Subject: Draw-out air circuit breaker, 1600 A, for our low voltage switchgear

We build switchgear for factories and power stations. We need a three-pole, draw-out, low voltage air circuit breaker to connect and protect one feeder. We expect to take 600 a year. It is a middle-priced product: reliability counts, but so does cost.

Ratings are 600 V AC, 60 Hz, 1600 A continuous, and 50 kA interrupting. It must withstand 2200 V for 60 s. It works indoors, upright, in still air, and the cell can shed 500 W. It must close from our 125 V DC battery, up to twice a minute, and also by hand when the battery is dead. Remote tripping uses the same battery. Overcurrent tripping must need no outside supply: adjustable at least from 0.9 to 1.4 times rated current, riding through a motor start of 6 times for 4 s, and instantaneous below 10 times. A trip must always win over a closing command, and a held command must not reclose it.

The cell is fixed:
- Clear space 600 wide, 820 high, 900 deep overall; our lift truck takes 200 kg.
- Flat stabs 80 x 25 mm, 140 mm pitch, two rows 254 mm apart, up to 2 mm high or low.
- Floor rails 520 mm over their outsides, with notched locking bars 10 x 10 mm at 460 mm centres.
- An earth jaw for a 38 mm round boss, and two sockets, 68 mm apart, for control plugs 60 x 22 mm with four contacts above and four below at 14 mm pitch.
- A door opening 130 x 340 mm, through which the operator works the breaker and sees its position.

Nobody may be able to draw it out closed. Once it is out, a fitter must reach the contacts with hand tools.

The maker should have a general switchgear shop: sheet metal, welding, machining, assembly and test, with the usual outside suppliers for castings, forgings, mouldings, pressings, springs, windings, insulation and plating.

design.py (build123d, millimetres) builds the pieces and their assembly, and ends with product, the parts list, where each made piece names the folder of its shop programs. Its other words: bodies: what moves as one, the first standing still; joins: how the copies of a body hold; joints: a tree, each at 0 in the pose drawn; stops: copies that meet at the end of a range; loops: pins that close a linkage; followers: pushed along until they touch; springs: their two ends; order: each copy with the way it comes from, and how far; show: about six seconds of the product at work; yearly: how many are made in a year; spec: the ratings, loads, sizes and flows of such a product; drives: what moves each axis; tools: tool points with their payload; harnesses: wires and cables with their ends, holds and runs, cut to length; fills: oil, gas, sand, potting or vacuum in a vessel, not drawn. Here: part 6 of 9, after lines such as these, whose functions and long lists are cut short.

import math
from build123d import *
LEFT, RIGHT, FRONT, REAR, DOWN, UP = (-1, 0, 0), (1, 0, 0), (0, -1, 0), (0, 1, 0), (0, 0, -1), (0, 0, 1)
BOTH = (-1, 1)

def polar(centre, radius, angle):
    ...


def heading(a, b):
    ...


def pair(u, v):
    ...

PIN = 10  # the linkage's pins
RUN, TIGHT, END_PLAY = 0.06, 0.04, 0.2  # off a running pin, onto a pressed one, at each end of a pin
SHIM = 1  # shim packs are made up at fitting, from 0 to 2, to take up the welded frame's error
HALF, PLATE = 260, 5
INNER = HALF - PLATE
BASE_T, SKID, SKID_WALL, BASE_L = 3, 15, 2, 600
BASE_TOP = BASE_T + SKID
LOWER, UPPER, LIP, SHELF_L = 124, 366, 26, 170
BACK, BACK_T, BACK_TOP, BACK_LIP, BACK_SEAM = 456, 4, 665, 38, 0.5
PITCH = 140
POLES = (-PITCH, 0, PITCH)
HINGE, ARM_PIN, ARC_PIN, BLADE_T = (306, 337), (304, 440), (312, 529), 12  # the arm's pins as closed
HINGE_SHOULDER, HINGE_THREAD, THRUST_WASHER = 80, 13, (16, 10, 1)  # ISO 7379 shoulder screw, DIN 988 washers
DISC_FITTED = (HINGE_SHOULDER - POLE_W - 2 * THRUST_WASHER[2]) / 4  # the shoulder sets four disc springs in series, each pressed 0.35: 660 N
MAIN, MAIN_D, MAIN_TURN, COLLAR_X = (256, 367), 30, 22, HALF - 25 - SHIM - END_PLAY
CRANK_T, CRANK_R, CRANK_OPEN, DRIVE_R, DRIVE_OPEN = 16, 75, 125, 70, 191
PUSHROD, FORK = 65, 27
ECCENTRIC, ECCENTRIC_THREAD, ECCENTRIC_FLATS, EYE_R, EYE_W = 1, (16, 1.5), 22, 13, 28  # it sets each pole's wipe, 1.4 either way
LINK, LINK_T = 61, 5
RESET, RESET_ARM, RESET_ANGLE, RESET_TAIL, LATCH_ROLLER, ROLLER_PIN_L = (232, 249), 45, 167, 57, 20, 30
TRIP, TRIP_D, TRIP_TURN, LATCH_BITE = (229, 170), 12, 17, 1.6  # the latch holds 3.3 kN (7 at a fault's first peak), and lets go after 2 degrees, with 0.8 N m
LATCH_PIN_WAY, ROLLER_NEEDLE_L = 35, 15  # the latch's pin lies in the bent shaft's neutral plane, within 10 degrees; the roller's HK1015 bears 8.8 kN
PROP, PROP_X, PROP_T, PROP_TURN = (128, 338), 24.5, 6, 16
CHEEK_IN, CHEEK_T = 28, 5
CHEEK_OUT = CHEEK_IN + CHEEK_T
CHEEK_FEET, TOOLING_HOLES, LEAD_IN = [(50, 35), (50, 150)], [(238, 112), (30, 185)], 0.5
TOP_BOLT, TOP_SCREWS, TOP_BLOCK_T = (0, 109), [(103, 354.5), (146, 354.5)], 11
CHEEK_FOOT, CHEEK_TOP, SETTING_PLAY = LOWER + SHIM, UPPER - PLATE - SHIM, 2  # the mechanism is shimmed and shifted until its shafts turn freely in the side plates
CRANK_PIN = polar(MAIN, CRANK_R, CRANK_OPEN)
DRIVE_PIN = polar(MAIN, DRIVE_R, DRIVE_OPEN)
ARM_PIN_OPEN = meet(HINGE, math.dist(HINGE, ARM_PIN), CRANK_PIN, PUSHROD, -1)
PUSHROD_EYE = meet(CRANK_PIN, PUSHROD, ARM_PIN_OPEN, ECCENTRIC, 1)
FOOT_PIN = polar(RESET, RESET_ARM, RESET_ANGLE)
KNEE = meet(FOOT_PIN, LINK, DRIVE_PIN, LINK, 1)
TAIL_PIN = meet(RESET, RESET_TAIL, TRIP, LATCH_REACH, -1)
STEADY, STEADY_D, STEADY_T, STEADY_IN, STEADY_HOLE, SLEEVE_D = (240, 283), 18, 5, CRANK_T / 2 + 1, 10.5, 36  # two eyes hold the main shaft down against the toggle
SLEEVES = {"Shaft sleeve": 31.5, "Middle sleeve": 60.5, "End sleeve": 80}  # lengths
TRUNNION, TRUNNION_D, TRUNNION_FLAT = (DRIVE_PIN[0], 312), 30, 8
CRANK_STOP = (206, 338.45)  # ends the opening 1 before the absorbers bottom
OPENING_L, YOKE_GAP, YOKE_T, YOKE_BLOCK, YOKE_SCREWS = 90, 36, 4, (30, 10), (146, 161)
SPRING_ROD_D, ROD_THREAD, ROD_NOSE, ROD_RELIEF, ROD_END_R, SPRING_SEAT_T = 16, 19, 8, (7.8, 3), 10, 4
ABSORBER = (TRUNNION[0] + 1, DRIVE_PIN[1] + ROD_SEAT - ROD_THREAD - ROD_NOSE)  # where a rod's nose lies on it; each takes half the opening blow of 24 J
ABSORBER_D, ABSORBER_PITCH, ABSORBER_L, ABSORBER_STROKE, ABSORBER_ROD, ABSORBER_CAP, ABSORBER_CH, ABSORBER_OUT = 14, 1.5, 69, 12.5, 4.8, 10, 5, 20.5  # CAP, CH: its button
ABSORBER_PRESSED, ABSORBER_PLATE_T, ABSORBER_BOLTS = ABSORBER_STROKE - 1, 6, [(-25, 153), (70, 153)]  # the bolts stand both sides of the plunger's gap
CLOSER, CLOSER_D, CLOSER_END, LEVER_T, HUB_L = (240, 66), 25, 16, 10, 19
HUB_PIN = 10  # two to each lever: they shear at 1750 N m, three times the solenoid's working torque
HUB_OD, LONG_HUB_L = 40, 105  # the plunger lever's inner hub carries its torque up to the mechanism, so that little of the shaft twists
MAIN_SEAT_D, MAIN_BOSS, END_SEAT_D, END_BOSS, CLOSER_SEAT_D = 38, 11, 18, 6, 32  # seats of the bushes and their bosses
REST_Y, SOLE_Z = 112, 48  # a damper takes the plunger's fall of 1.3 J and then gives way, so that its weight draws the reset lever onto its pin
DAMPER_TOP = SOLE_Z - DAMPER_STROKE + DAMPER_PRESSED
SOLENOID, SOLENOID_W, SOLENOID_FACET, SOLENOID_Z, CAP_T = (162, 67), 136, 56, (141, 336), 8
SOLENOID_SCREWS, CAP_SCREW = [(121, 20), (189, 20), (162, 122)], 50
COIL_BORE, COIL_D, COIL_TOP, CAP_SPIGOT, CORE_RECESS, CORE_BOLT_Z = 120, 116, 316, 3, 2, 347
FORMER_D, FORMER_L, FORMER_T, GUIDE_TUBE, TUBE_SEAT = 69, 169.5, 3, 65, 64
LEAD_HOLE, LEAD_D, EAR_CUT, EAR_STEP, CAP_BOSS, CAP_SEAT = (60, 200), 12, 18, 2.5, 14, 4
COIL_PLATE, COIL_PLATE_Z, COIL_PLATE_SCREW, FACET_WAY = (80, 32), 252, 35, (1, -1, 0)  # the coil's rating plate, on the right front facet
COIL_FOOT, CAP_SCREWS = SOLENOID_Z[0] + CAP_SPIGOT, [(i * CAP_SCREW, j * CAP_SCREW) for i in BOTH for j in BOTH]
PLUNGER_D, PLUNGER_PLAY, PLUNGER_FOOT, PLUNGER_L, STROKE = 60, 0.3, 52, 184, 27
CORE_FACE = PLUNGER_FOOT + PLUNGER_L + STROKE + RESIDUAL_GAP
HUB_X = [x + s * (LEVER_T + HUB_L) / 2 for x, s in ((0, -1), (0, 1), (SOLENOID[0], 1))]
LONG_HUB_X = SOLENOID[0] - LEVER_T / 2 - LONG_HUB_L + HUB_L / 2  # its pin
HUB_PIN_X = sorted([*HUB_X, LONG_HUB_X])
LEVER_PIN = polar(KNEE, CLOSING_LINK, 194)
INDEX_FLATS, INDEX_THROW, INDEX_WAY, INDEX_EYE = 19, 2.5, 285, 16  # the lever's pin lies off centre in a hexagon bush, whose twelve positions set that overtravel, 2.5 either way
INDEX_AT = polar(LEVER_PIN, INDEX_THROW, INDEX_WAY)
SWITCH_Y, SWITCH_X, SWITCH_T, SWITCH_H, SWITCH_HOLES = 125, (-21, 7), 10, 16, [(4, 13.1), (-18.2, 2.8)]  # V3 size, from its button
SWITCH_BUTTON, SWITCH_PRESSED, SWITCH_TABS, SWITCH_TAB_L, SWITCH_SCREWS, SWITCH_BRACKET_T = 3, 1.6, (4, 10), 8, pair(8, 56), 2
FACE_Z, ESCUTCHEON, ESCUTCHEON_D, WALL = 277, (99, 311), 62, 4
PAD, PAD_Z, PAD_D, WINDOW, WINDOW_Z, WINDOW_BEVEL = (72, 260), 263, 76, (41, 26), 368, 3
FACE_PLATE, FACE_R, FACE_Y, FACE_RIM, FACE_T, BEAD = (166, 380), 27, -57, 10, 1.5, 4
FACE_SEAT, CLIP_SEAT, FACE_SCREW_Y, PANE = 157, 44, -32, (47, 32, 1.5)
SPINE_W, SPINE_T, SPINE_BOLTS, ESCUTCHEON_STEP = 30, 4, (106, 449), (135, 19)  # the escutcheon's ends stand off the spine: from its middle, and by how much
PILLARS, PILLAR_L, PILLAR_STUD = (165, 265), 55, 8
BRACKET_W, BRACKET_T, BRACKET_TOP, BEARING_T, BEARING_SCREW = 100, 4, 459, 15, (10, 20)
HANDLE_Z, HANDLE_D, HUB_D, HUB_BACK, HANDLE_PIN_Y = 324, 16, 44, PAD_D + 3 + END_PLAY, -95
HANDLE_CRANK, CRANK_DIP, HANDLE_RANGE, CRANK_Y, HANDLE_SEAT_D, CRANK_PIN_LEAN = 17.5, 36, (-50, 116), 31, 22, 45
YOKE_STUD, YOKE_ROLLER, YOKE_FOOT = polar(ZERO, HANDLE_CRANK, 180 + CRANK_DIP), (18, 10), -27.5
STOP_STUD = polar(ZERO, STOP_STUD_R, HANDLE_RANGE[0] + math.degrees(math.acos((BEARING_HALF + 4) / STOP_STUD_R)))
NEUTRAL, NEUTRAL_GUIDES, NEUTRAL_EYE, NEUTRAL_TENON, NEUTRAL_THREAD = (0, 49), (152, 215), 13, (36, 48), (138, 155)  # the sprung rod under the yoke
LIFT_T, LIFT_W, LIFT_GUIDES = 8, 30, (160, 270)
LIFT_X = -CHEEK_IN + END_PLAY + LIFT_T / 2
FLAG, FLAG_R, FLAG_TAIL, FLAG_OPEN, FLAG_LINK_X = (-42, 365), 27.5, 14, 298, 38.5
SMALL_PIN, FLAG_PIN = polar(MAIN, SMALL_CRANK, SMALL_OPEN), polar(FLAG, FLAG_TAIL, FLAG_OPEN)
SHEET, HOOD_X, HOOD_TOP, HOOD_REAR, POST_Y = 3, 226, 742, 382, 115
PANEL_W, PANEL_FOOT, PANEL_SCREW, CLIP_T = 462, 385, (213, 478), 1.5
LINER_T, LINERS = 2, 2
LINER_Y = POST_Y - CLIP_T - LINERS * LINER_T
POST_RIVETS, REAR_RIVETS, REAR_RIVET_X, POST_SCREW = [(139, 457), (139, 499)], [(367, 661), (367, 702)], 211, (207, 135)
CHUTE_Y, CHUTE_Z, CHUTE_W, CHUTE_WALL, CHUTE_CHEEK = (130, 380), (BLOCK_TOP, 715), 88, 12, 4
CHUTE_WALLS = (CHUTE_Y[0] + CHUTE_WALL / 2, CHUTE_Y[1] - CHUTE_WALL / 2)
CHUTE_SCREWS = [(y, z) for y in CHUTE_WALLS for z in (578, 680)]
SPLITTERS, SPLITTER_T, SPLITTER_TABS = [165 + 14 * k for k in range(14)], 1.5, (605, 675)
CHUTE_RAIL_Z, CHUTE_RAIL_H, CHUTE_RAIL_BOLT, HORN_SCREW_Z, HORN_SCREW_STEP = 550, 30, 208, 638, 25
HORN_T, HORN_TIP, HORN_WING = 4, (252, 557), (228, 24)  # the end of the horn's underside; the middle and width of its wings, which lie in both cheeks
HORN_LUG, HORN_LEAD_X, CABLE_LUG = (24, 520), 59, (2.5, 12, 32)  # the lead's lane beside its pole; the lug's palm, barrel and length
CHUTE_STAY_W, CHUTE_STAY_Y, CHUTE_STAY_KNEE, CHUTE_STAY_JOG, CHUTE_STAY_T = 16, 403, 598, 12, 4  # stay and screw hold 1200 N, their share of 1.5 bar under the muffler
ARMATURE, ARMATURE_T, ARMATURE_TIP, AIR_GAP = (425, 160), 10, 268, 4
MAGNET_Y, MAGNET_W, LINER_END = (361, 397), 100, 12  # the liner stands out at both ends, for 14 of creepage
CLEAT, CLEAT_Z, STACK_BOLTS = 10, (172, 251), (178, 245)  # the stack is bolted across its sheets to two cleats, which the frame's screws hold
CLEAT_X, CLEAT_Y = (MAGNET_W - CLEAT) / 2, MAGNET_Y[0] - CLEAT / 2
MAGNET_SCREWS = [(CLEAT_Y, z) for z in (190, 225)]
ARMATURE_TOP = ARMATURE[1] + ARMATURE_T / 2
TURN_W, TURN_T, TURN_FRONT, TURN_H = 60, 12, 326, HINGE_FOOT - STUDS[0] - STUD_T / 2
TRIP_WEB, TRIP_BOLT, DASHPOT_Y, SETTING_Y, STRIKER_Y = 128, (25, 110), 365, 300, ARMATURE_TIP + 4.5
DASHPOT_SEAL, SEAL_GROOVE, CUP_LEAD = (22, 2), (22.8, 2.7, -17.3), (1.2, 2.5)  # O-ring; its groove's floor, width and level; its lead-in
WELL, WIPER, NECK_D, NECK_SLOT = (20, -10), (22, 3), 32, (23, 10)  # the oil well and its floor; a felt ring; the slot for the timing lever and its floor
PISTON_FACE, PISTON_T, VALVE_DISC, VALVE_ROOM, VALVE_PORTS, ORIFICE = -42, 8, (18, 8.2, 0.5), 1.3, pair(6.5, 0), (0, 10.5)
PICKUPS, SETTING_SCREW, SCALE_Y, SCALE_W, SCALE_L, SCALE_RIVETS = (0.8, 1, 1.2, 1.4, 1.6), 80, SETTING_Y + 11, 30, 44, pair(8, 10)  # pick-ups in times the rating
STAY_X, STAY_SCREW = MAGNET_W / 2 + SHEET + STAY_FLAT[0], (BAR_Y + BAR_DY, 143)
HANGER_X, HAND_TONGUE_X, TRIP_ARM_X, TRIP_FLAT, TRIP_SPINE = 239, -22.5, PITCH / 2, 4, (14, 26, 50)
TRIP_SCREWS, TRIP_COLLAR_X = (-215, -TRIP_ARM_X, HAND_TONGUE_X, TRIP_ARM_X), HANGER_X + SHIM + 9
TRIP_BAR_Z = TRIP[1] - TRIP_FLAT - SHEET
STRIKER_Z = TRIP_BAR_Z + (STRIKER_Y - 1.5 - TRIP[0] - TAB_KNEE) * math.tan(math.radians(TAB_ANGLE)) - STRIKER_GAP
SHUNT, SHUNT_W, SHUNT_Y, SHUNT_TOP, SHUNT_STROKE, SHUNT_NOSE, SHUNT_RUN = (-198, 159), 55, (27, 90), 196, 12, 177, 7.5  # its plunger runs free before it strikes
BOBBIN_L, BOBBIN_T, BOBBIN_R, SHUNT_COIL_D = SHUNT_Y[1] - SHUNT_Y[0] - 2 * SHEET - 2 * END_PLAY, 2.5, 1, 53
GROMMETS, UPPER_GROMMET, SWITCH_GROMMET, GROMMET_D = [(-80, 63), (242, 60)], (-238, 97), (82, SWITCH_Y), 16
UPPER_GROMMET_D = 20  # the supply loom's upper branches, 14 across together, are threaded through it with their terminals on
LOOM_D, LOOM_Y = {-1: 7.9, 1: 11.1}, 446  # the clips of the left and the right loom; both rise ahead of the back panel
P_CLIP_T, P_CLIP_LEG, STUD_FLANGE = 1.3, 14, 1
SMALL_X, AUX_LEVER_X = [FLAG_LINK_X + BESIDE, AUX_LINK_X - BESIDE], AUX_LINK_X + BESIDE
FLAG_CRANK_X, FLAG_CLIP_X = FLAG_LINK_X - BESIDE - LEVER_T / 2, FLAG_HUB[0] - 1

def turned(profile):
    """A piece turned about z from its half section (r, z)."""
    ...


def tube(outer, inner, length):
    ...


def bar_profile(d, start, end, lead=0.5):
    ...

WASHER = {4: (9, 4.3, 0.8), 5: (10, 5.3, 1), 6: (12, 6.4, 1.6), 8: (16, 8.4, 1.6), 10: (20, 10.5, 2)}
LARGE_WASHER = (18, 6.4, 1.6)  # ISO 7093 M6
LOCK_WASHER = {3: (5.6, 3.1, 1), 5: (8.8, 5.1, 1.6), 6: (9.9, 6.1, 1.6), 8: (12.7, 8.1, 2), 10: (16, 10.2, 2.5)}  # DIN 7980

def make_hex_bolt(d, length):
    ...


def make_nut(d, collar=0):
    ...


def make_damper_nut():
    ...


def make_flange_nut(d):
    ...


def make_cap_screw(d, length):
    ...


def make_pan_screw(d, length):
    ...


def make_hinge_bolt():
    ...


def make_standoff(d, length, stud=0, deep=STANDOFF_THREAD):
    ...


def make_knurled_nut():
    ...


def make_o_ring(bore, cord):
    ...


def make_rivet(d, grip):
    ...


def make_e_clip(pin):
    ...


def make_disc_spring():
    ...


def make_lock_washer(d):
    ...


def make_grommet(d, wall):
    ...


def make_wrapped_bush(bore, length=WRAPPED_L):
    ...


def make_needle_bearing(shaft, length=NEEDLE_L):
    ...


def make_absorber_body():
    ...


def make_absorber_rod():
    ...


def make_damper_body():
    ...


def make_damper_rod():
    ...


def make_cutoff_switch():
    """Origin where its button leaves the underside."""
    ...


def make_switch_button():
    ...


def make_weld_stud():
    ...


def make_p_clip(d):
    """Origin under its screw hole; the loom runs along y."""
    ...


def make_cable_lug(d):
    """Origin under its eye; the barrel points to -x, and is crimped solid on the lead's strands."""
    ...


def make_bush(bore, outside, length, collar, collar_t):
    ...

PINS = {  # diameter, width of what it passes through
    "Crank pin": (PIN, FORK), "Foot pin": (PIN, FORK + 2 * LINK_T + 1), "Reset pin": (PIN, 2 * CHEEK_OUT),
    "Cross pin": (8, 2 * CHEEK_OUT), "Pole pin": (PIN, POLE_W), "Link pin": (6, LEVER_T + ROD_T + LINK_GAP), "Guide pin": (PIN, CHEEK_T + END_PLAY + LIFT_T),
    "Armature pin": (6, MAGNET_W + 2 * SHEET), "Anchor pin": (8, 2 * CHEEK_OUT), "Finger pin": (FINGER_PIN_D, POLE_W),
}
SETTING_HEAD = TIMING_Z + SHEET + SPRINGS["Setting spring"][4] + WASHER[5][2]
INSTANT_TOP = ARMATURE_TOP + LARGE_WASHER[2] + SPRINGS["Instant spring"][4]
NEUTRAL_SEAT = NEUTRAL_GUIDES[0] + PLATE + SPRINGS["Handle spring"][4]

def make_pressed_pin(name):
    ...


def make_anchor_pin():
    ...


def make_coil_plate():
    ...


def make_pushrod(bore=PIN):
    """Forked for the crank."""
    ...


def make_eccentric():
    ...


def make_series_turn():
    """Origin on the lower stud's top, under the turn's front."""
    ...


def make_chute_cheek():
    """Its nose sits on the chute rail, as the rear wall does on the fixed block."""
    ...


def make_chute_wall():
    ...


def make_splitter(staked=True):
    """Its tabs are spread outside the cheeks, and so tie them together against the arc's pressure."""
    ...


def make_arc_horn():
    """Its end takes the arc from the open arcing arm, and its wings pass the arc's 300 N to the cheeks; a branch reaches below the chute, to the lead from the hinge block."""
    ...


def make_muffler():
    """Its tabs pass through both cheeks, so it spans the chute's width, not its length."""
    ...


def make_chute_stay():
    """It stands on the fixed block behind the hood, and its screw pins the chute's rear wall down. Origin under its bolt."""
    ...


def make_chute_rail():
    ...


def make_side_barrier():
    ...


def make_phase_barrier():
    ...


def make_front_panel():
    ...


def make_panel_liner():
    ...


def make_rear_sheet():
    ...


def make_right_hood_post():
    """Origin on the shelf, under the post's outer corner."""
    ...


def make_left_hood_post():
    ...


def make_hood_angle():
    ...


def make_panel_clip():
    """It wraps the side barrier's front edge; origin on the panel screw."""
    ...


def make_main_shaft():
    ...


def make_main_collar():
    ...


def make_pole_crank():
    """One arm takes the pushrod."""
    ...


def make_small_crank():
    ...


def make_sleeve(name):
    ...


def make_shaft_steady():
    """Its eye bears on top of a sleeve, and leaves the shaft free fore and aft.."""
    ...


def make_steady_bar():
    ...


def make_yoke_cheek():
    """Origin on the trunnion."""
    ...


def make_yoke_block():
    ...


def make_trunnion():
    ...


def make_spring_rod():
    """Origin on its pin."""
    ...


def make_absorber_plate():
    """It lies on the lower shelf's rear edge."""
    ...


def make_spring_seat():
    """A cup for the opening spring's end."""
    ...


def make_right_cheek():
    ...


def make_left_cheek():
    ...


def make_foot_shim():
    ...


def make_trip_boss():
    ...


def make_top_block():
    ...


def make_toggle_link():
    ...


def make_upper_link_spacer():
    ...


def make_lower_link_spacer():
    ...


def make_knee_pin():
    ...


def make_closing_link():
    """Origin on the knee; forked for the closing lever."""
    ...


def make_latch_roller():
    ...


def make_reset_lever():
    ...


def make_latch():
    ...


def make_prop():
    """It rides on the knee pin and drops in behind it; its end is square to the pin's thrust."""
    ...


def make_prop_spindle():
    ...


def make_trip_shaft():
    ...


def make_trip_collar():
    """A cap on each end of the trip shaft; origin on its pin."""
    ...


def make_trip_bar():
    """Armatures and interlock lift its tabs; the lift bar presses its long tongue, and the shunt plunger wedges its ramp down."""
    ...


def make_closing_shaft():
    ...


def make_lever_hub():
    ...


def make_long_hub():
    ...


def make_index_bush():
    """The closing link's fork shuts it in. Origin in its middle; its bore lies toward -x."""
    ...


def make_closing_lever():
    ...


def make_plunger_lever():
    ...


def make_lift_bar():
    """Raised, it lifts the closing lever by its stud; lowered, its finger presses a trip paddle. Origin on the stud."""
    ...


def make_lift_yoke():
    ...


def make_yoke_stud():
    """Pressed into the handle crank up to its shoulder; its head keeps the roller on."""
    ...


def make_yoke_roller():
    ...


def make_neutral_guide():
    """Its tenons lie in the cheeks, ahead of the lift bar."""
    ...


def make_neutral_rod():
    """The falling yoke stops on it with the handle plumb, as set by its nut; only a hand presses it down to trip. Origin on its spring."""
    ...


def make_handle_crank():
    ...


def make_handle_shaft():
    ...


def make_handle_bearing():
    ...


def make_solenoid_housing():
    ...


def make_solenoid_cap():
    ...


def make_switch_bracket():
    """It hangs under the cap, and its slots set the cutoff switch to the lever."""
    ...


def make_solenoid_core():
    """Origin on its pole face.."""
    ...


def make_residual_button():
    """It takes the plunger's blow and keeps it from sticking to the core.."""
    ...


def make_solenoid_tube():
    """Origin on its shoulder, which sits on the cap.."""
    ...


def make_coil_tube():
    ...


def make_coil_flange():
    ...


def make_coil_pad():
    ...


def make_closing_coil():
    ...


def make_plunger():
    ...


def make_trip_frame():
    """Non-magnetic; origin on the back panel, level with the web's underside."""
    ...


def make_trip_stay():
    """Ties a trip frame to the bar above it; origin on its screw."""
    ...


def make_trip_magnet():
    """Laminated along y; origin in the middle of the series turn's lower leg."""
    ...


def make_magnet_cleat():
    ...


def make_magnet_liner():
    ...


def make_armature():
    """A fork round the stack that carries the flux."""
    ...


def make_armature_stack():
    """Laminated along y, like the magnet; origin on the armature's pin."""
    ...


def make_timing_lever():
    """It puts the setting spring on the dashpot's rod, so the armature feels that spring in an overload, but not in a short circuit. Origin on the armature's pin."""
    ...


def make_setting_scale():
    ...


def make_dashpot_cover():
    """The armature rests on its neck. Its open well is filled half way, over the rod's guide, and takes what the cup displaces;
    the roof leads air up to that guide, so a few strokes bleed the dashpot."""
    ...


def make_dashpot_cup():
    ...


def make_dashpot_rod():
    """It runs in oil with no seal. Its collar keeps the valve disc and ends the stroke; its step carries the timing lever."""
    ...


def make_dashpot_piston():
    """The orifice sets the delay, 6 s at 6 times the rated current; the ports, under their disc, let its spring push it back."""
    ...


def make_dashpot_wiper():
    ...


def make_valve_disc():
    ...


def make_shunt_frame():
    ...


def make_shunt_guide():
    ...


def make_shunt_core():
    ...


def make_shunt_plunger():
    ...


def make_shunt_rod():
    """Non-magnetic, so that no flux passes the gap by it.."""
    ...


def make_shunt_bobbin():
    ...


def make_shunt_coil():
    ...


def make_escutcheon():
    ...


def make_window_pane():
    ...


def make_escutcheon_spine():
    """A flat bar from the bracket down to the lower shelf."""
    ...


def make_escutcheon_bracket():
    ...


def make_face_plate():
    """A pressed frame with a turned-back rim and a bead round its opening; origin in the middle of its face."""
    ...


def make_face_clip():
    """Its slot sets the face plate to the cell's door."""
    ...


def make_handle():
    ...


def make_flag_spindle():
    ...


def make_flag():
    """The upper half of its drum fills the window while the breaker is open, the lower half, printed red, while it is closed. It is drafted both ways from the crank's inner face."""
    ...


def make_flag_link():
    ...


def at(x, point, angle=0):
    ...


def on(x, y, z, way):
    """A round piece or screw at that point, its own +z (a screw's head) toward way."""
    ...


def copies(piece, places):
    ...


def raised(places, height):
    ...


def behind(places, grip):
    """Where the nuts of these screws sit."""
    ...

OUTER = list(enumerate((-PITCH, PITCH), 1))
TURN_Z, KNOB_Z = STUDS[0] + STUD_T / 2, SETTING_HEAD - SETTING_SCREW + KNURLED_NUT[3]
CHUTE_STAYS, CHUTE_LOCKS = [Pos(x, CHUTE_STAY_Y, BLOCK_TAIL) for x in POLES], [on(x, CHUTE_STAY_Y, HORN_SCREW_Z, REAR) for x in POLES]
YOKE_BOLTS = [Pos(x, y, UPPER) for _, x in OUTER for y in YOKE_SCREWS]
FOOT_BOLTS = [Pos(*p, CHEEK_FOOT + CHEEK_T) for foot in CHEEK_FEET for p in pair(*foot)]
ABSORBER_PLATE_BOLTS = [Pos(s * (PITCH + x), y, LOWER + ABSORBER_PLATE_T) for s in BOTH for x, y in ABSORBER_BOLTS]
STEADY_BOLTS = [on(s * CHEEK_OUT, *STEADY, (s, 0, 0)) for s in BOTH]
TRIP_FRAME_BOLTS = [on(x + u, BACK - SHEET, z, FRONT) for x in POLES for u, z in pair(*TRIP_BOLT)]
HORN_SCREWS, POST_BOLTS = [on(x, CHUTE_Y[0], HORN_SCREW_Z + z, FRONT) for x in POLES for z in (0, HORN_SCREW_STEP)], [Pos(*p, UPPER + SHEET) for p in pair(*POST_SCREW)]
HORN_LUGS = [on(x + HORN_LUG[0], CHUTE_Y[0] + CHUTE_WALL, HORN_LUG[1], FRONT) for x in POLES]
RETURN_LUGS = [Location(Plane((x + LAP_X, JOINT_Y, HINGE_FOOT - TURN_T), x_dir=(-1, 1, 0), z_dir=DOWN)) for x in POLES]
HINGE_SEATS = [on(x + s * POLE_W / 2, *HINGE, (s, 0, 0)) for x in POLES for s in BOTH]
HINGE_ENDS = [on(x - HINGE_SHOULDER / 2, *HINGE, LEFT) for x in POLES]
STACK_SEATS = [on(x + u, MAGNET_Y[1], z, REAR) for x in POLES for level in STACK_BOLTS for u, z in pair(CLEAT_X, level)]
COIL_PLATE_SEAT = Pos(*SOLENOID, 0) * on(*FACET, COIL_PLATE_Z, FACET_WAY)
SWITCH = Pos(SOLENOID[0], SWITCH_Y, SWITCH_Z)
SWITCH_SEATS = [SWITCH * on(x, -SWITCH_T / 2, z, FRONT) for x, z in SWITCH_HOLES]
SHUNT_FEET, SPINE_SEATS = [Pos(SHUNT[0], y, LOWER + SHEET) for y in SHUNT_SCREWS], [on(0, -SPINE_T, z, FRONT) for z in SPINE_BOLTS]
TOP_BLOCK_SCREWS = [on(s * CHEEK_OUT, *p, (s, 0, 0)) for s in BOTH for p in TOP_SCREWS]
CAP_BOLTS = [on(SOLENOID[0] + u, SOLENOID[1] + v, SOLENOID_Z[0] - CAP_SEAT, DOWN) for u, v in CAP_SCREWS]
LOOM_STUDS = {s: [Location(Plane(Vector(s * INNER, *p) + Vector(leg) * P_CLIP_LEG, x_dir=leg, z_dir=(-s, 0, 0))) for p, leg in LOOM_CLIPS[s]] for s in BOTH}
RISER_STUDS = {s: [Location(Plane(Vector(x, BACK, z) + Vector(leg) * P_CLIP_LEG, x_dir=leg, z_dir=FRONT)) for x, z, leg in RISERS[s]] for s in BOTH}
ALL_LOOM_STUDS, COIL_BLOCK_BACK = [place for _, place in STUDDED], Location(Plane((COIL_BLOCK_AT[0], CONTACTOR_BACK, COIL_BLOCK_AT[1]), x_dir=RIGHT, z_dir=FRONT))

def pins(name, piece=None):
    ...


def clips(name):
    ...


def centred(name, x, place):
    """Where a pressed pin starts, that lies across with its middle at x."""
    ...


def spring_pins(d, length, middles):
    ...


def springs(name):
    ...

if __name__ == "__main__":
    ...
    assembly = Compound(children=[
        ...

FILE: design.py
        *copies(tube(*THRUST_WASHER), HINGE_SEATS),  # Thrust washer
        *copies(make_disc_spring(), [place * Rot(0, turn, 0) for turn in (180, 0) for place in raised(HINGE_SEATS, THRUST_WASHER[2] + DISC_FITTED)]),  # Hinge washer
        *copies(make_hinge_bolt(), [on(x + HINGE_SHOULDER / 2, *HINGE, RIGHT) for x in POLES]),  # Hinge bolt
        *copies(tube(*WASHER[8]), HINGE_ENDS),  # Shoulder washer
        *copies(make_nut(8, 2.4), raised(HINGE_ENDS, WASHER[8][2])),  # Hinge nut
        *copies(make_pushrod(), [at(x, CRANK_PIN, heading(CRANK_PIN, PUSHROD_EYE)) for x in POLES]),  # Pushrod
        *copies(make_eccentric(), [at(x, PUSHROD_EYE, heading(PUSHROD_EYE, ARM_PIN_OPEN)) * Location(Plane.YZ) for x in POLES]),  # Eccentric
        *copies(make_nut(16), [on(x - EYE_W / 2, *PUSHROD_EYE, LEFT) for x in POLES]),  # Eccentric nut
        *pins("Pole pin"),  # Pole pin
        *clips("Pole pin"),  # Pole pin clip
        # arc chutes
        *copies(make_chute_cheek(), [Pos(x + s * (CHUTE_W + CHUTE_CHEEK) / 2, 0, 0) for x in POLES for s in BOTH]),  # Chute cheek
        *copies(make_chute_wall(), [Pos(x, y, CHUTE_Z[0]) for x in POLES for y in CHUTE_WALLS]),  # Chute wall
        *copies(make_pan_screw(5, 16), [on(x + s * (CHUTE_W / 2 + CHUTE_CHEEK), *p, (s, 0, 0)) for x in POLES for s in BOTH for p in CHUTE_SCREWS]),  # Cheek screw
        *copies(make_splitter(), [Pos(x, y, SPLITTER_TABS[0]) for x in POLES for y in SPLITTERS]),  # Splitter
        *copies(make_arc_horn(), [Pos(x, CHUTE_Y[0] + CHUTE_WALL, HORN_SCREW_Z) for x in POLES]),  # Arc horn
        *copies(make_pan_screw(6, 25), HORN_SCREWS),  # Horn screw
        *copies(make_flange_nut(6), behind(HORN_SCREWS, CHUTE_WALL + HORN_T)),  # Horn nut
        *copies(make_cable_lug(8), HORN_LUGS),  # Horn lug
        *copies(make_cable_lug(10), RETURN_LUGS),  # Return lug
        *copies(make_hex_bolt(8, 20), raised(HORN_LUGS, CABLE_LUG[0])),  # Horn lug bolt
        *copies(make_flange_nut(8), behind(HORN_LUGS, HORN_T)),  # Horn lug nut
        *copies(make_muffler(), [Pos(x, sum(CHUTE_Y) / 2, CHUTE_Z[1]) for x in POLES]),  # Muffler
        *copies(make_pan_screw(5, 16), [Pos(x, y, CHUTE_Z[1] + CHUTE_CHEEK) for x in POLES for y in CHUTE_WALLS]),  # Muffler screw
        Pos(0, POST_Y + SHEET, CHUTE_RAIL_Z) * make_chute_rail(),  # Chute rail-1
        *copies(make_hex_bolt(6, 16), [on(s * CHUTE_RAIL_BOLT, POST_Y, CHUTE_RAIL_Z, FRONT) for s in BOTH]),  # Rail bolt
        *copies(make_pan_screw(6, 20), [on(x, POST_Y + 2 * SHEET, CHUTE_RAIL_Z, FRONT) for x in POLES]),  # Chute screw
        *copies(make_chute_stay(), CHUTE_STAYS),  # Chute stay
        *copies(make_hex_bolt(6, 16), raised(CHUTE_STAYS, CHUTE_STAY_T)),  # Chute stay bolt
        *copies(make_nut(6), behind(CHUTE_LOCKS, CHUTE_STAY_T)),  # Chute lock nut
        *copies(make_lock_washer(6), CHUTE_LOCKS),  # Chute lock washer
        *copies(make_hex_bolt(6, 35), raised(CHUTE_LOCKS, LOCK_WASHER[6][2])),  # Chute lock screw
        # hood
        *copies(make_side_barrier(), [Pos(s * (HOOD_X + SHEET / 2), 0, 0) for s in BOTH]),  # Side barrier
        *copies(make_phase_barrier(), [Pos(s * PITCH / 2, 0, 0) for s in BOTH]),  # Phase barrier
        Pos(0, LINER_Y, 0) * make_front_panel(),  # Front panel-1
        *copies(make_panel_liner(), [Pos(0, LINER_Y + k * LINER_T, 0) for k in range(LINERS)]),  # Panel liner
        Pos(0, HOOD_REAR, 0) * make_rear_sheet(),  # Rear sheet-1
        Pos(HOOD_X, POST_Y, UPPER) * make_right_hood_post(),  # Right hood post-1
        Pos(-HOOD_X, POST_Y, UPPER) * make_left_hood_post(),  # Left hood post-1
        *copies(make_lock_washer(5), POST_BOLTS),  # Post lock washer
        *copies(make_hex_bolt(5, 10), raised(POST_BOLTS, LOCK_WASHER[5][2])),  # Post bolt
        *copies(make_hood_angle(), [Pos(s * HOOD_X, HOOD_REAR, (REAR_RIVETS[0][1] + REAR_RIVETS[1][1]) / 2) * Rot(0, 90 - 90 * s, 0) for s in BOTH]),  # Hood angle
        *copies(make_rivet(5, 2 * SHEET), [on(s * (HOOD_X + SHEET), *p, (s, 0, 0)) for s in BOTH for p in POST_RIVETS + REAR_RIVETS]),  # Hood rivet
        *copies(make_rivet(5, 2 * SHEET), [on(s * REAR_RIVET_X, HOOD_REAR + SHEET, z, REAR) for s in BOTH for _, z in REAR_RIVETS]),  # Hood rivet
        *copies(make_panel_clip(), [Pos(s * PANEL_SCREW[0], POST_Y - CLIP_T, PANEL_SCREW[1]) * Rot(0, 90 - 90 * s, 0) for s in BOTH]),  # Panel clip
        *copies(tube(*WASHER[6]), [on(x, LINER_Y - SHEET, z, FRONT) for x, z in pair(*PANEL_SCREW)]),  # Panel washer
        *copies(make_hex_bolt(6, 20), [on(x, LINER_Y - SHEET - WASHER[6][2], z, FRONT) for x, z in pair(*PANEL_SCREW)]),  # Panel bolt
        *copies(make_nut(6), [on(x, POST_Y + SHEET, z, REAR) for x, z in pair(*PANEL_SCREW)]),  # Panel nut
        # main shaft and opening springs
        at(0, MAIN) * make_main_shaft(),  # Main shaft-1
        *copies(make_bush(MAIN_D, MAIN_SEAT_D, 20, 46, 4), [on(s * (INNER - MAIN_BOSS), *MAIN, (-s, 0, 0)) for s in BOTH]),  # Main bush
        *copies(make_main_collar(), [at(s * COLLAR_X, MAIN) for s in BOTH]),  # Main collar
        *copies(tube(42, MAIN_D, SHIM), [on(s * (COLLAR_X + LEVER_T / 2), *MAIN, (s, 0, 0)) for s in BOTH]),  # Main shim
        *spring_pins(5, 40, [at(s * COLLAR_X, MAIN) for s in BOTH]),  # Collar spring pin
        *copies(make_pole_crank(), [at(x, MAIN) for x in POLES]),  # Pole crank
        *spring_pins(8, 50, [at(x, MAIN) for x in POLES]),  # Pole crank spring pin
        *copies(make_small_crank(), [at(x, MAIN) for x in SMALL_X]),  # Small crank
        *spring_pins(5, 40, [at(x, MAIN, 90) for x in SMALL_X]),  # Small crank spring pin
        *copies(make_sleeve("Shaft sleeve"), [on(x + s * CRANK_T / 2, *MAIN, (s, 0, 0)) for s in BOTH for x in POLES if s * x <= 0]),  # Shaft sleeve
        on(-CRANK_T / 2 - SLEEVES["Shaft sleeve"], *MAIN, LEFT) * make_sleeve("Middle sleeve"),  # Middle sleeve-1
        *copies(make_sleeve("End sleeve"), [on(s * (PITCH + CRANK_T / 2), *MAIN, (s, 0, 0)) for s in BOTH]),  # End sleeve
        *pins("Crank pin"),  # Crank pin
        *clips("Crank pin"),  # Crank pin clip
        *copies(make_yoke_block(), [Pos(x, sum(YOKE_SCREWS) / 2, UPPER - PLATE) for _, x in OUTER]),  # Yoke block
        *copies(make_yoke_cheek(), [at(x + s * (YOKE_GAP + YOKE_T) / 2, TRUNNION) for _, x in OUTER for s in BOTH]),  # Yoke cheek
        *copies(make_lock_washer(6), YOKE_BOLTS),  # Yoke lock washer
        *copies(make_hex_bolt(6, 16), raised(YOKE_BOLTS, LOCK_WASHER[6][2])),  # Yoke bolt
        *copies(make_pressed_pin("Crank stop"), [centred("Crank stop", x, CRANK_STOP) for _, x in OUTER]),  # Crank stop
        *copies(make_trunnion(), [at(x, TRUNNION) for _, x in OUTER]),  # Trunnion
        *copies(make_spring_rod(), [at(x, DRIVE_PIN) for _, x in OUTER]),  # Spring rod
        *springs("Opening spring"),  # Opening spring
        *copies(make_spring_seat(), [on(x, TRUNNION[0], TRUNNION[1] - TRUNNION_FLAT - OPENING_L, DOWN) for _, x in OUTER]),  # Spring seat
        *copies(make_nut(10, 3), [on(x, TRUNNION[0], TRUNNION[1] - TRUNNION_FLAT - OPENING_L - SPRING_SEAT_T, DOWN) for _, x in OUTER]),  # Rod nut
        *copies(make_absorber_plate(), [Pos(s * PITCH, 0, LOWER + ABSORBER_PLATE_T / 2) * Rot(0, 90 - 90 * s, 0) for s in BOTH]),  # Absorber plate
        *copies(make_hex_bolt(6, 20), ABSORBER_PLATE_BOLTS),  # Absorber plate bolt
        *copies(make_flange_nut(6), behind(ABSORBER_PLATE_BOLTS, ABSORBER_PLATE_T + PLATE)),  # Absorber plate nut
        *copies(make_absorber_body(), [at(x, ABSORBER) * Pos(0, 0, ABSORBER_PRESSED - ABSORBER_OUT) for _, x in OUTER]),  # Absorber body
        *copies(make_absorber_rod(), [at(x, ABSORBER) * Pos(0, 0, -ABSORBER_OUT) for _, x in OUTER]),  # Absorber rod
        *copies(make_nut(ABSORBER_D), [on(x, ABSORBER[0], z, way) for z, way in ((LOWER + ABSORBER_PLATE_T, UP), (LOWER, DOWN)) for _, x in OUTER]),  # Absorber nut
        *copies(make_shaft_steady(), [at(s * (STEADY_IN + STEADY_T / 2), MAIN) for s in BOTH]),  # Shaft steady
        on(0, *STEADY, RIGHT) * make_steady_bar(),  # Steady bar-1
        *copies(make_lock_washer(10), STEADY_BOLTS),  # Steady lock washer
        *copies(make_hex_bolt(10, 20), raised(STEADY_BOLTS, LOCK_WASHER[10][2])),  # Steady bolt
        # mechanism
        Pos(CHEEK_IN, 0, 0) * make_right_cheek(),  # Right cheek-1
        Pos(-CHEEK_IN, 0, 0) * make_left_cheek(),  # Left cheek-1
        *copies(make_trip_boss(), [on(s * CHEEK_OUT, *TRIP, (s, 0, 0)) for s in BOTH]),  # Trip boss
        *copies(make_needle_bearing(TRIP_D), [on(s * CHEEK_IN, *TRIP, (s, 0, 0)) for s in BOTH]),  # Trip bearing
        *copies(make_wrapped_bush(PIN), [on(s * CHEEK_IN, *PROP, (s, 0, 0)) for s in BOTH]),  # Prop bush
        *copies(make_foot_shim(), [Pos(s * CHEEK_FEET[0][0], 0, LOWER) for s in BOTH]),  # Foot shim
        *copies(make_hex_bolt(8, 25), FOOT_BOLTS),  # Foot bolt
        *copies(make_flange_nut(8), behind(FOOT_BOLTS, CHEEK_T + SHIM + PLATE)),  # Foot nut
        Pos(*TOP_BOLT, CHEEK_TOP) * make_top_block(),  # Top block-1
        *copies(make_lock_washer(6), TOP_BLOCK_SCREWS),  # Top block lock washer
        *copies(make_cap_screw(6, 16), raised(TOP_BLOCK_SCREWS, LOCK_WASHER[6][2])),  # Top block screw
        Pos(*TOP_BOLT, CHEEK_TOP) * tube(30, 10.5, SHIM),  # Top shim-1
        Pos(*TOP_BOLT, UPPER) * tube(*WASHER[10]),  # Top washer-1
        Pos(*TOP_BOLT, UPPER + WASHER[10][2]) * make_hex_bolt(10, 20),  # Top bolt-1
        *copies(make_toggle_link(), [at(s * (FORK - LINK_T) / 2, KNEE, heading(KNEE, DRIVE_PIN)) for s in BOTH]),  # Toggle link
        *copies(make_toggle_link(), [at(s * (FORK + 1 + LINK_T) / 2, KNEE, heading(KNEE, FOOT_PIN)) for s in BOTH]),  # Toggle link
        on(0, *polar(KNEE, LINK / 2, heading(KNEE, DRIVE_PIN)), RIGHT) * make_upper_link_spacer(),  # Upper link spacer-1
        on(0, *polar(KNEE, LINK / 2, heading(KNEE, FOOT_PIN)), RIGHT) * make_lower_link_spacer(),  # Lower link spacer-1
        on(0, *KNEE, RIGHT) * make_knee_pin(),  # Knee pin-1
        *copies(make_e_clip(PIN), [on(s * (PINS["Foot pin"][1] / 2 + END_PLAY), *KNEE, (s, 0, 0)) * Rot(0, 0, 180) for s in BOTH]),  # Knee pin clip
        at(0, KNEE, heading(KNEE, LEVER_PIN)) * make_closing_link(),  # Closing link-1
        at(0, RESET) * make_reset_lever(),  # Reset lever-1
        on(-(ROLLER_NEEDLE_L + 1) / 2, *TAIL_PIN, RIGHT) * make_latch_roller(),  # Latch roller-1
        on(-ROLLER_NEEDLE_L / 2, *TAIL_PIN, RIGHT) * make_needle_bearing(PIN, ROLLER_NEEDLE_L),  # Roller bearing-1
        on(-ROLLER_PIN_L / 2, *TAIL_PIN, RIGHT) * turned(bar_profile(PIN, 0, ROLLER_PIN_L)),  # Roller pin-1
        *pins("Foot pin"),  # Foot pin
        *clips("Foot pin"),  # Foot pin clip
        *pins("Reset pin"),  # Reset pin
        *clips("Reset pin"),  # Reset pin clip
        *pins("Cross pin"),  # Cross pin
        *clips("Cross pin"),  # Cross pin clip
        *pins("Anchor pin", make_anchor_pin()),  # Anchor pin
        *clips("Anchor pin"),  # Anchor pin clip
        *springs("Reset spring"),  # Reset spring
        *copies(make_prop(), [at(s * PROP_X, PROP) for s in BOTH]),  # Prop
        on(0, *PROP, RIGHT) * make_prop_spindle(),  # Prop spindle-1
        *springs("Prop spring"),  # Prop spring
        at(0, TRIP) * make_trip_shaft(),  # Trip shaft-1
        at(0, TRIP) * make_latch(),  # Latch-1
        *springs("Latch spring"),  # Latch spring
        at(0, TRIP) * make_trip_bar(),  # Trip bar-1
        *copies(make_pan_screw(4, 16), [Pos(x, TRIP[0], TRIP[1] + TRIP_FLAT) for x in TRIP_SCREWS]),  # Trip bar screw
        *copies(make_flange_nut(4), [on(x, TRIP[0], TRIP_BAR_Z, DOWN) for x in TRIP_SCREWS]),  # Trip bar nut
        *copies(make_trip_collar(), [at(s * TRIP_COLLAR_X, TRIP) * Rot(0, 0, 90 - 90 * s) for s in BOTH]),  # Trip collar
        *copies(tube(18, TRIP_D, SHIM), [on(s * (HANGER_X + PLATE / 2 + END_PLAY), *TRIP, (s, 0, 0)) for s in BOTH]),  # Trip shim
        *spring_pins(4, 20, [*(at(s * TRIP_COLLAR_X, TRIP) for s in BOTH), at(0, TRIP, LATCH_PIN_WAY - 90)]),  # Trip spring pin
        at(0, CLOSER) * make_closing_shaft(),  # Closing shaft-1
        *copies(make_bush(CLOSER_D, CLOSER_SEAT_D, 20, 39, 3.5), [on(s * CHEEK_IN, *CLOSER, (-s, 0, 0)) for s in BOTH]),  # Closing bush
        on(INNER - END_BOSS, *CLOSER, LEFT) * make_bush(CLOSER_END, END_SEAT_D, 12, 24, 1),  # End bush-1
        Pos(0, REST_Y, DAMPER_TOP) * make_damper_body(),  # Damper body-1
        Pos(0, REST_Y, SOLE_Z) * make_damper_rod(),  # Damper rod-1
        *copies(make_damper_nut(), [Pos(0, REST_Y, BASE_TOP), on(0, REST_Y, SKID, DOWN)]),  # Damper nut
        at(0, CLOSER) * make_closing_lever(),  # Closing lever-1
        at(0, INDEX_AT, INDEX_WAY) * Location(Plane.YZ) * make_index_bush(),  # Index bush-1
        at(SOLENOID[0], CLOSER) * make_plunger_lever(),  # Plunger lever-1
        *copies(make_lever_hub(), [at(x, CLOSER) for x in HUB_X]),  # Lever hub
        at(LONG_HUB_X, CLOSER) * make_long_hub(),  # Long hub-1
        *spring_pins(HUB_PIN, HUB_OD, [at(x, CLOSER) for x in HUB_PIN_X]),  # Hub spring pin
        on(LEVER_T / 2, SOLENOID[1], CLOSER[1], LEFT) * make_pressed_pin("Lift stud"),  # Lift stud-1
        Pos(LIFT_X, SOLENOID[1], CLOSER[1]) * make_lift_bar(),  # Lift bar-1
        Pos(0, SOLENOID[1] - LIFT_W / 2, HANDLE_Z) * make_lift_yoke(),  # Lift yoke-1
        *pins("Guide pin"),  # Guide pin
        *clips("Guide pin"),  # Guide pin clip
        *copies(make_neutral_guide(), [Pos(*NEUTRAL, z) for z in NEUTRAL_GUIDES]),  # Neutral guide
        Pos(*NEUTRAL, NEUTRAL_SEAT) * make_neutral_rod(),  # Neutral rod-1
        Pos(*NEUTRAL, NEUTRAL_SEAT) * tube(*WASHER[PIN]),  # Neutral washer-1
        Pos(*NEUTRAL, NEUTRAL_SEAT + WASHER[PIN][2]) * make_e_clip(PIN),  # Neutral clip-1
        on(*NEUTRAL, NEUTRAL_GUIDES[0], DOWN) * make_nut(10, 3),  # Neutral nut-1
        # closing solenoid
        Pos(*SOLENOID, SOLENOID_Z[0]) * make_solenoid_housing(),  # Solenoid housing-1
        COIL_PLATE_SEAT * make_coil_plate(),  # Coil plate-1
        *copies(make_pan_screw(3, 8), [COIL_PLATE_SEAT * Pos(s * COIL_PLATE_SCREW, 0, 1) for s in BOTH]),  # Coil plate screw
        *copies(tube(*WASHER[10]), [Pos(*p, UPPER) for p in SOLENOID_SCREWS]),  # Solenoid washer
        *copies(make_cap_screw(10, 25), [Pos(*p, UPPER + WASHER[10][2]) for p in SOLENOID_SCREWS]),  # Solenoid screw
        Pos(*SOLENOID, SOLENOID_Z[0]) * make_solenoid_cap(),  # Solenoid cap-1
        *copies(make_lock_washer(8), CAP_BOLTS),  # Cap lock washer
        *copies(make_cap_screw(8, 20), raised(CAP_BOLTS, LOCK_WASHER[8][2])),  # Cap screw
        Pos(*SOLENOID, CORE_FACE) * make_solenoid_core(),  # Solenoid core-1
        Pos(*SOLENOID, CORE_FACE) * make_residual_button(),  # Residual button-1
        Pos(*SOLENOID, CORE_BOLT_Z) * make_lock_washer(10),  # Core lock washer-1
        Pos(*SOLENOID, CORE_BOLT_Z + LOCK_WASHER[10][2]) * make_cap_screw(10, 45),  # Core bolt-1

        Pos(*SOLENOID, COIL_FOOT) * make_solenoid_tube(),  # Solenoid tube-1
        Pos(*SOLENOID, COIL_FOOT) * make_coil_tube(),  # Coil tube-1
        *copies(make_coil_flange(), [Pos(*SOLENOID, COIL_FOOT + z) for z in (0, FORMER_L - FORMER_T)]),  # Coil flange
        Pos(*SOLENOID, COIL_FOOT + FORMER_T) * make_closing_coil(),  # Closing coil-1
        Pos(*SOLENOID, COIL_FOOT + FORMER_L) * make_coil_pad(),  # Coil pad-1
        on(SOLENOID[0] + SOLENOID_W / 2, *LEAD_HOLE, RIGHT) * make_bush(10, LEAD_D - 0.1, 7, 18, 2),  # Lead bush-1
        Pos(*SOLENOID, PLUNGER_FOOT) * make_plunger(),  # Plunger-1
        centred("Plunger pin", SOLENOID[0], (SOLENOID[1], CLOSER[1])) * make_pressed_pin("Plunger pin"),  # Plunger pin-1
        SWITCH * make_switch_bracket(),  # Switch bracket-1
        *copies(make_pan_screw(4, 8), [on(SOLENOID[0] + u, SOLENOID[1] + v, SOLENOID_Z[0] - CAP_T - SWITCH_BRACKET_T, DOWN) for u, v in SWITCH_SCREWS]),  # Switch bracket screw
        SWITCH * make_cutoff_switch(),  # Cutoff switch-1
        SWITCH * make_switch_button(),  # Switch button-1
        *copies(make_pan_screw(3, 16), SWITCH_SEATS),  # Switch screw
        *copies(make_nut(3), behind(SWITCH_SEATS, SWITCH_T + SWITCH_BRACKET_T)),  # Switch nut
        # overcurrent trips
        *copies(make_series_turn(), [Pos(x, TURN_FRONT, TURN_Z) for x in POLES]),  # Series turn
        *copies(make_trip_frame(), [Pos(x, BACK, TRIP_WEB) for x in POLES]),  # Trip frame
        *copies(make_hex_bolt(8, 16), TRIP_FRAME_BOLTS),  # Trip frame bolt
        *copies(make_flange_nut(8), behind(TRIP_FRAME_BOLTS, SHEET + BACK_T)),  # Trip frame nut
        *copies(make_trip_stay(), [at(x + STAY_X, STAY_SCREW) for x in POLES]),  # Trip stay
        *copies(make_hex_bolt(4, 16), [on(x + STAY_X + 3, *STAY_SCREW, RIGHT) for x in POLES]),  # Stay screw
        *copies(make_nut(4), [on(x + MAGNET_W / 2, *STAY_SCREW, LEFT) for x in POLES]),  # Stay nut
        *copies(make_trip_magnet(), [Pos(x, sum(MAGNET_Y) / 2, TURN_Z + TURN_T / 2) for x in POLES]),  # Trip magnet
        *copies(make_magnet_cleat(), [Pos(x + s * CLEAT_X, CLEAT_Y, CLEAT_Z[0]) for x in POLES for s in BOTH]),  # Magnet cleat
        *copies(make_hex_bolt(4, 45), STACK_SEATS),  # Stack bolt
        *copies(make_pan_screw(5, 10), [on(x + s * (MAGNET_W / 2 + SHEET), *p, (s, 0, 0)) for x in POLES for s in BOTH for p in MAGNET_SCREWS]),  # Magnet screw
        *copies(make_magnet_liner(), [Pos(x, sum(MAGNET_Y) / 2, TURN_Z + TURN_T / 2) for x in POLES]),  # Magnet liner
        *copies(make_armature(), [at(x, ARMATURE) for x in POLES]),  # Armature
        *copies(make_armature_stack(), [at(x, ARMATURE) for x in POLES]),  # Armature stack
        *copies(make_timing_lever(), [at(x, ARMATURE) for x in POLES]),  # Timing lever
        *pins("Armature pin"),  # Armature pin
        *clips("Armature pin"),  # Armature pin clip
        *springs("Setting spring"),  # Setting spring
        *copies(tube(*WASHER[5]), [Pos(x, SETTING_Y, SETTING_HEAD - WASHER[5][2]) for x in POLES]),  # Setting washer
        *copies(make_hex_bolt(5, SETTING_SCREW), [Pos(x, SETTING_Y, SETTING_HEAD) for x in POLES]),  # Setting screw
        *copies(make_nut(5), [Pos(x, SETTING_Y, z) for z in (KNOB_Z, TRIP_WEB + SHEET) for x in POLES]),  # Setting nut
        *copies(make_knurled_nut(), [on(x, SETTING_Y, KNOB_Z, DOWN) for x in POLES]),  # Setting knob
        *copies(make_setting_scale(), [Pos(x, SCALE_Y, TRIP_WEB) for x in POLES]),  # Setting scale
        *copies(make_rivet(3, SHEET + CLIP_T), [Pos(x + u, SCALE_Y + v, TRIP_WEB + SHEET) for x in POLES for u, v in SCALE_RIVETS]),  # Scale rivet
        *copies(make_hex_bolt(4, 16), [on(x, STRIKER_Y, STRIKER_Z - 16, DOWN) for x in POLES]),  # Striker screw
        *copies(make_nut(4), [on(x, STRIKER_Y, ARMATURE_TOP - ARMATURE_T, DOWN) for x in POLES]),  # Striker nut
        *copies(make_dashpot_cover(), [Pos(x, DASHPOT_Y, TRIP_WEB) for x in POLES]),  # Dashpot cover
        *copies(make_dashpot_cup(), [Pos(x, DASHPOT_Y, TRIP_WEB) for x in POLES]),  # Dashpot cup
        *copies(make_dashpot_rod(), [Pos(x, DASHPOT_Y, TRIP_WEB) for x in POLES]),  # Dashpot rod
        *copies(make_dashpot_piston(), [Pos(x, DASHPOT_Y, TRIP_WEB + PISTON_FACE - PISTON_T) for x in POLES]),  # Dashpot piston
        *copies(make_o_ring(*DASHPOT_SEAL), [Pos(x, DASHPOT_Y, TRIP_WEB + SEAL_GROOVE[2]) for x in POLES]),  # Dashpot seal
        *copies(make_dashpot_wiper(), [Pos(x, DASHPOT_Y, TRIP_WEB + NECK_SLOT[1] - WIPER[1]) for x in POLES]),  # Dashpot wiper
        *springs("Dashpot spring"),  # Dashpot spring
        *copies(make_valve_disc(), [Pos(x, DASHPOT_Y, TRIP_WEB + PISTON_FACE) for x in POLES]),  # Valve disc
        *copies(tube(*LARGE_WASHER), [Pos(x, DASHPOT_Y, z) for z in (ARMATURE_TOP, INSTANT_TOP) for x in POLES]),  # Piston washer
        *springs("Instant spring"),  # Instant spring
        *copies(make_nut(6, 1.8), [Pos(x, DASHPOT_Y, INSTANT_TOP + LARGE_WASHER[2]) for x in POLES]),  # Piston nut
        # shunt trip
        Pos(SHUNT[0], SHUNT_Y[0], SHUNT[1]) * make_shunt_frame(),  # Shunt frame-1
        *copies(make_lock_washer(5), SHUNT_FEET),  # Shunt lock washer
        *copies(make_hex_bolt(5, 10), raised(SHUNT_FEET, LOCK_WASHER[5][2])),  # Shunt screw
        on(SHUNT[0], SHUNT_Y[0], SHUNT[1], REAR) * make_shunt_guide(),  # Shunt guide-1
        on(SHUNT[0], SHUNT_Y[0], SHUNT[1], REAR) * make_shunt_core(),  # Shunt core-1
        on(SHUNT[0], SHUNT_Y[0], SHUNT[1], REAR) * make_shunt_plunger(),  # Shunt plunger-1
        on(SHUNT[0], SHUNT_Y[0], SHUNT[1], REAR) * make_shunt_rod(),  # Shunt rod-1
        on(SHUNT[0], sum(SHUNT_Y) / 2, SHUNT[1], REAR) * make_shunt_bobbin(),  # Shunt bobbin-1
        on(SHUNT[0], (sum(SHUNT_Y) - BOBBIN_L) / 2 + BOBBIN_T, SHUNT[1], REAR) * make_shunt_coil(),  # Shunt coil-1
        *springs("Shunt spring"),  # Shunt spring
        # escutcheon, handle and flag
        Pos(0, 0, FACE_Z) * make_escutcheon(),  # Escutcheon-1
        Pos(0, 0, UPPER) * make_escutcheon_bracket(),  # Escutcheon bracket-1
        Pos(0, WALL - PAD_D, WINDOW_Z) * make_window_pane(),  # Window pane-1
        Pos(0, 0, 0) * make_escutcheon_spine(),  # Escutcheon spine-1
        *copies(make_standoff(6, PILLAR_L, PILLAR_STUD), [on(0, -SPINE_T - PILLAR_L, z, REAR) for z in PILLARS]),  # Escutcheon pillar
        *copies(make_hex_bolt(6, 12), [on(0, 0, z, REAR) for z in PILLARS]),  # Pillar bolt
        *copies(tube(*WASHER[6]), SPINE_SEATS),  # Escutcheon washer
        *copies(make_hex_bolt(6, 20), raised(SPINE_SEATS, WASHER[6][2])),  # Escutcheon screw
        *copies(make_flange_nut(6), [on(0, y, z, REAR) for y, z in zip((PLATE, BRACKET_T), SPINE_BOLTS)]),  # Escutcheon nut
        Pos(0, FACE_Y, FACE_Z) * make_face_plate(),  # Face plate-1
        *copies(make_face_clip(), [Pos(0, FACE_Y + FACE_T, FACE_Z + s * FACE_SEAT) * Rot(0, 90 - 90 * s, 0) for s in BOTH]),  # Face clip
        *copies(make_pan_screw(5, 10), [on(0, FACE_SCREW_Y, FACE_Z + s * (FACE_SEAT + CLIP_T), (0, 0, s)) for s in BOTH]),  # Face screw
        Pos(0, 0, HANDLE_Z) * make_handle(),  # Handle-1
        *spring_pins(5, 40, [on(0, HANDLE_PIN_Y, HANDLE_Z, RIGHT)]),  # Handle spring pin
        Pos(0, 0, HANDLE_Z) * make_handle_shaft(),  # Handle shaft-1
        Pos(0, BEARING_SCREW[1], HANDLE_Z) * make_handle_bearing(),  # Handle bearing-1
        *copies(make_hex_bolt(6, 20), [Pos(*p, UPPER + BRACKET_T) for p in pair(*BEARING_SCREW)]),  # Bearing bolt
        *copies(make_bush(HANDLE_D, HANDLE_SEAT_D, 16, 28, 3), [on(0, -PAD_D, HANDLE_Z, FRONT), on(0, BEARING_SCREW[1] + BEARING_T / 2, HANDLE_Z, REAR)]),  # Handle bush
        Pos(0, CRANK_Y, HANDLE_Z) * make_handle_crank(),  # Handle crank-1
        *spring_pins(5, 28, [Pos(0, CRANK_Y + LEVER_T / 2, HANDLE_Z) * Rot(0, CRANK_PIN_LEAN - 90, 0)]),  # Handle crank spring pin
        on(YOKE_STUD[0], CRANK_Y, HANDLE_Z + YOKE_STUD[1], REAR) * make_yoke_stud(),  # Yoke stud-1
        on(YOKE_STUD[0], CRANK_Y + LEVER_T + END_PLAY / 2, HANDLE_Z + YOKE_STUD[1], REAR) * make_yoke_roller(),  # Yoke roller-1
        on(YOKE_STUD[0], CRANK_Y + LEVER_T + END_PLAY / 2, HANDLE_Z + YOKE_STUD[1], REAR) * make_wrapped_bush(PIN, YOKE_ROLLER[1]),  # Yoke bush-1
        on(STOP_STUD[0], CRANK_Y + LEVER_T, HANDLE_Z + STOP_STUD[1], FRONT) * make_pressed_pin("Stop stud"),  # Stop stud-1
        *springs("Handle spring"),  # Handle spring
        at(0, FLAG) * make_flag(),  # Flag-1
        centred("Flag spindle", 0, FLAG) * make_flag_spindle(),  # Flag spindle-1
        at(FLAG_CLIP_X, FLAG, 180) * Location(Plane.YZ) * make_e_clip(6),  # Flag clip-1
        at(FLAG_LINK_X, SMALL_PIN) * make_flag_link(),  # Flag link-1
        *pins("Link pin"),  # Link pin
        *clips("Link pin"),  # Link pin clip
        # controls
        *copies(make_grommet(GROMMET_D, PLATE), [*(Pos(*p, LOWER) for p in GROMMETS), *(Pos(*SWITCH_GROMMET, z) for z in (LOWER, UPPER))]),  # Grommet
        Pos(*UPPER_GROMMET, UPPER) * make_grommet(UPPER_GROMMET_D, PLATE),  # Loom grommet-1
        *copies(make_weld_stud(), ALL_LOOM_STUDS),  # Loom stud
        *copies(make_p_clip(LOOM_D[-1]), raised(LOOM_STUDS[-1] + RISER_STUDS[-1], STUD_FLANGE)),  # Supply loom clip
        *copies(make_p_clip(LOOM_D[1]), raised(LOOM_STUDS[1] + RISER_STUDS[1], STUD_FLANGE)),  # Signal loom clip
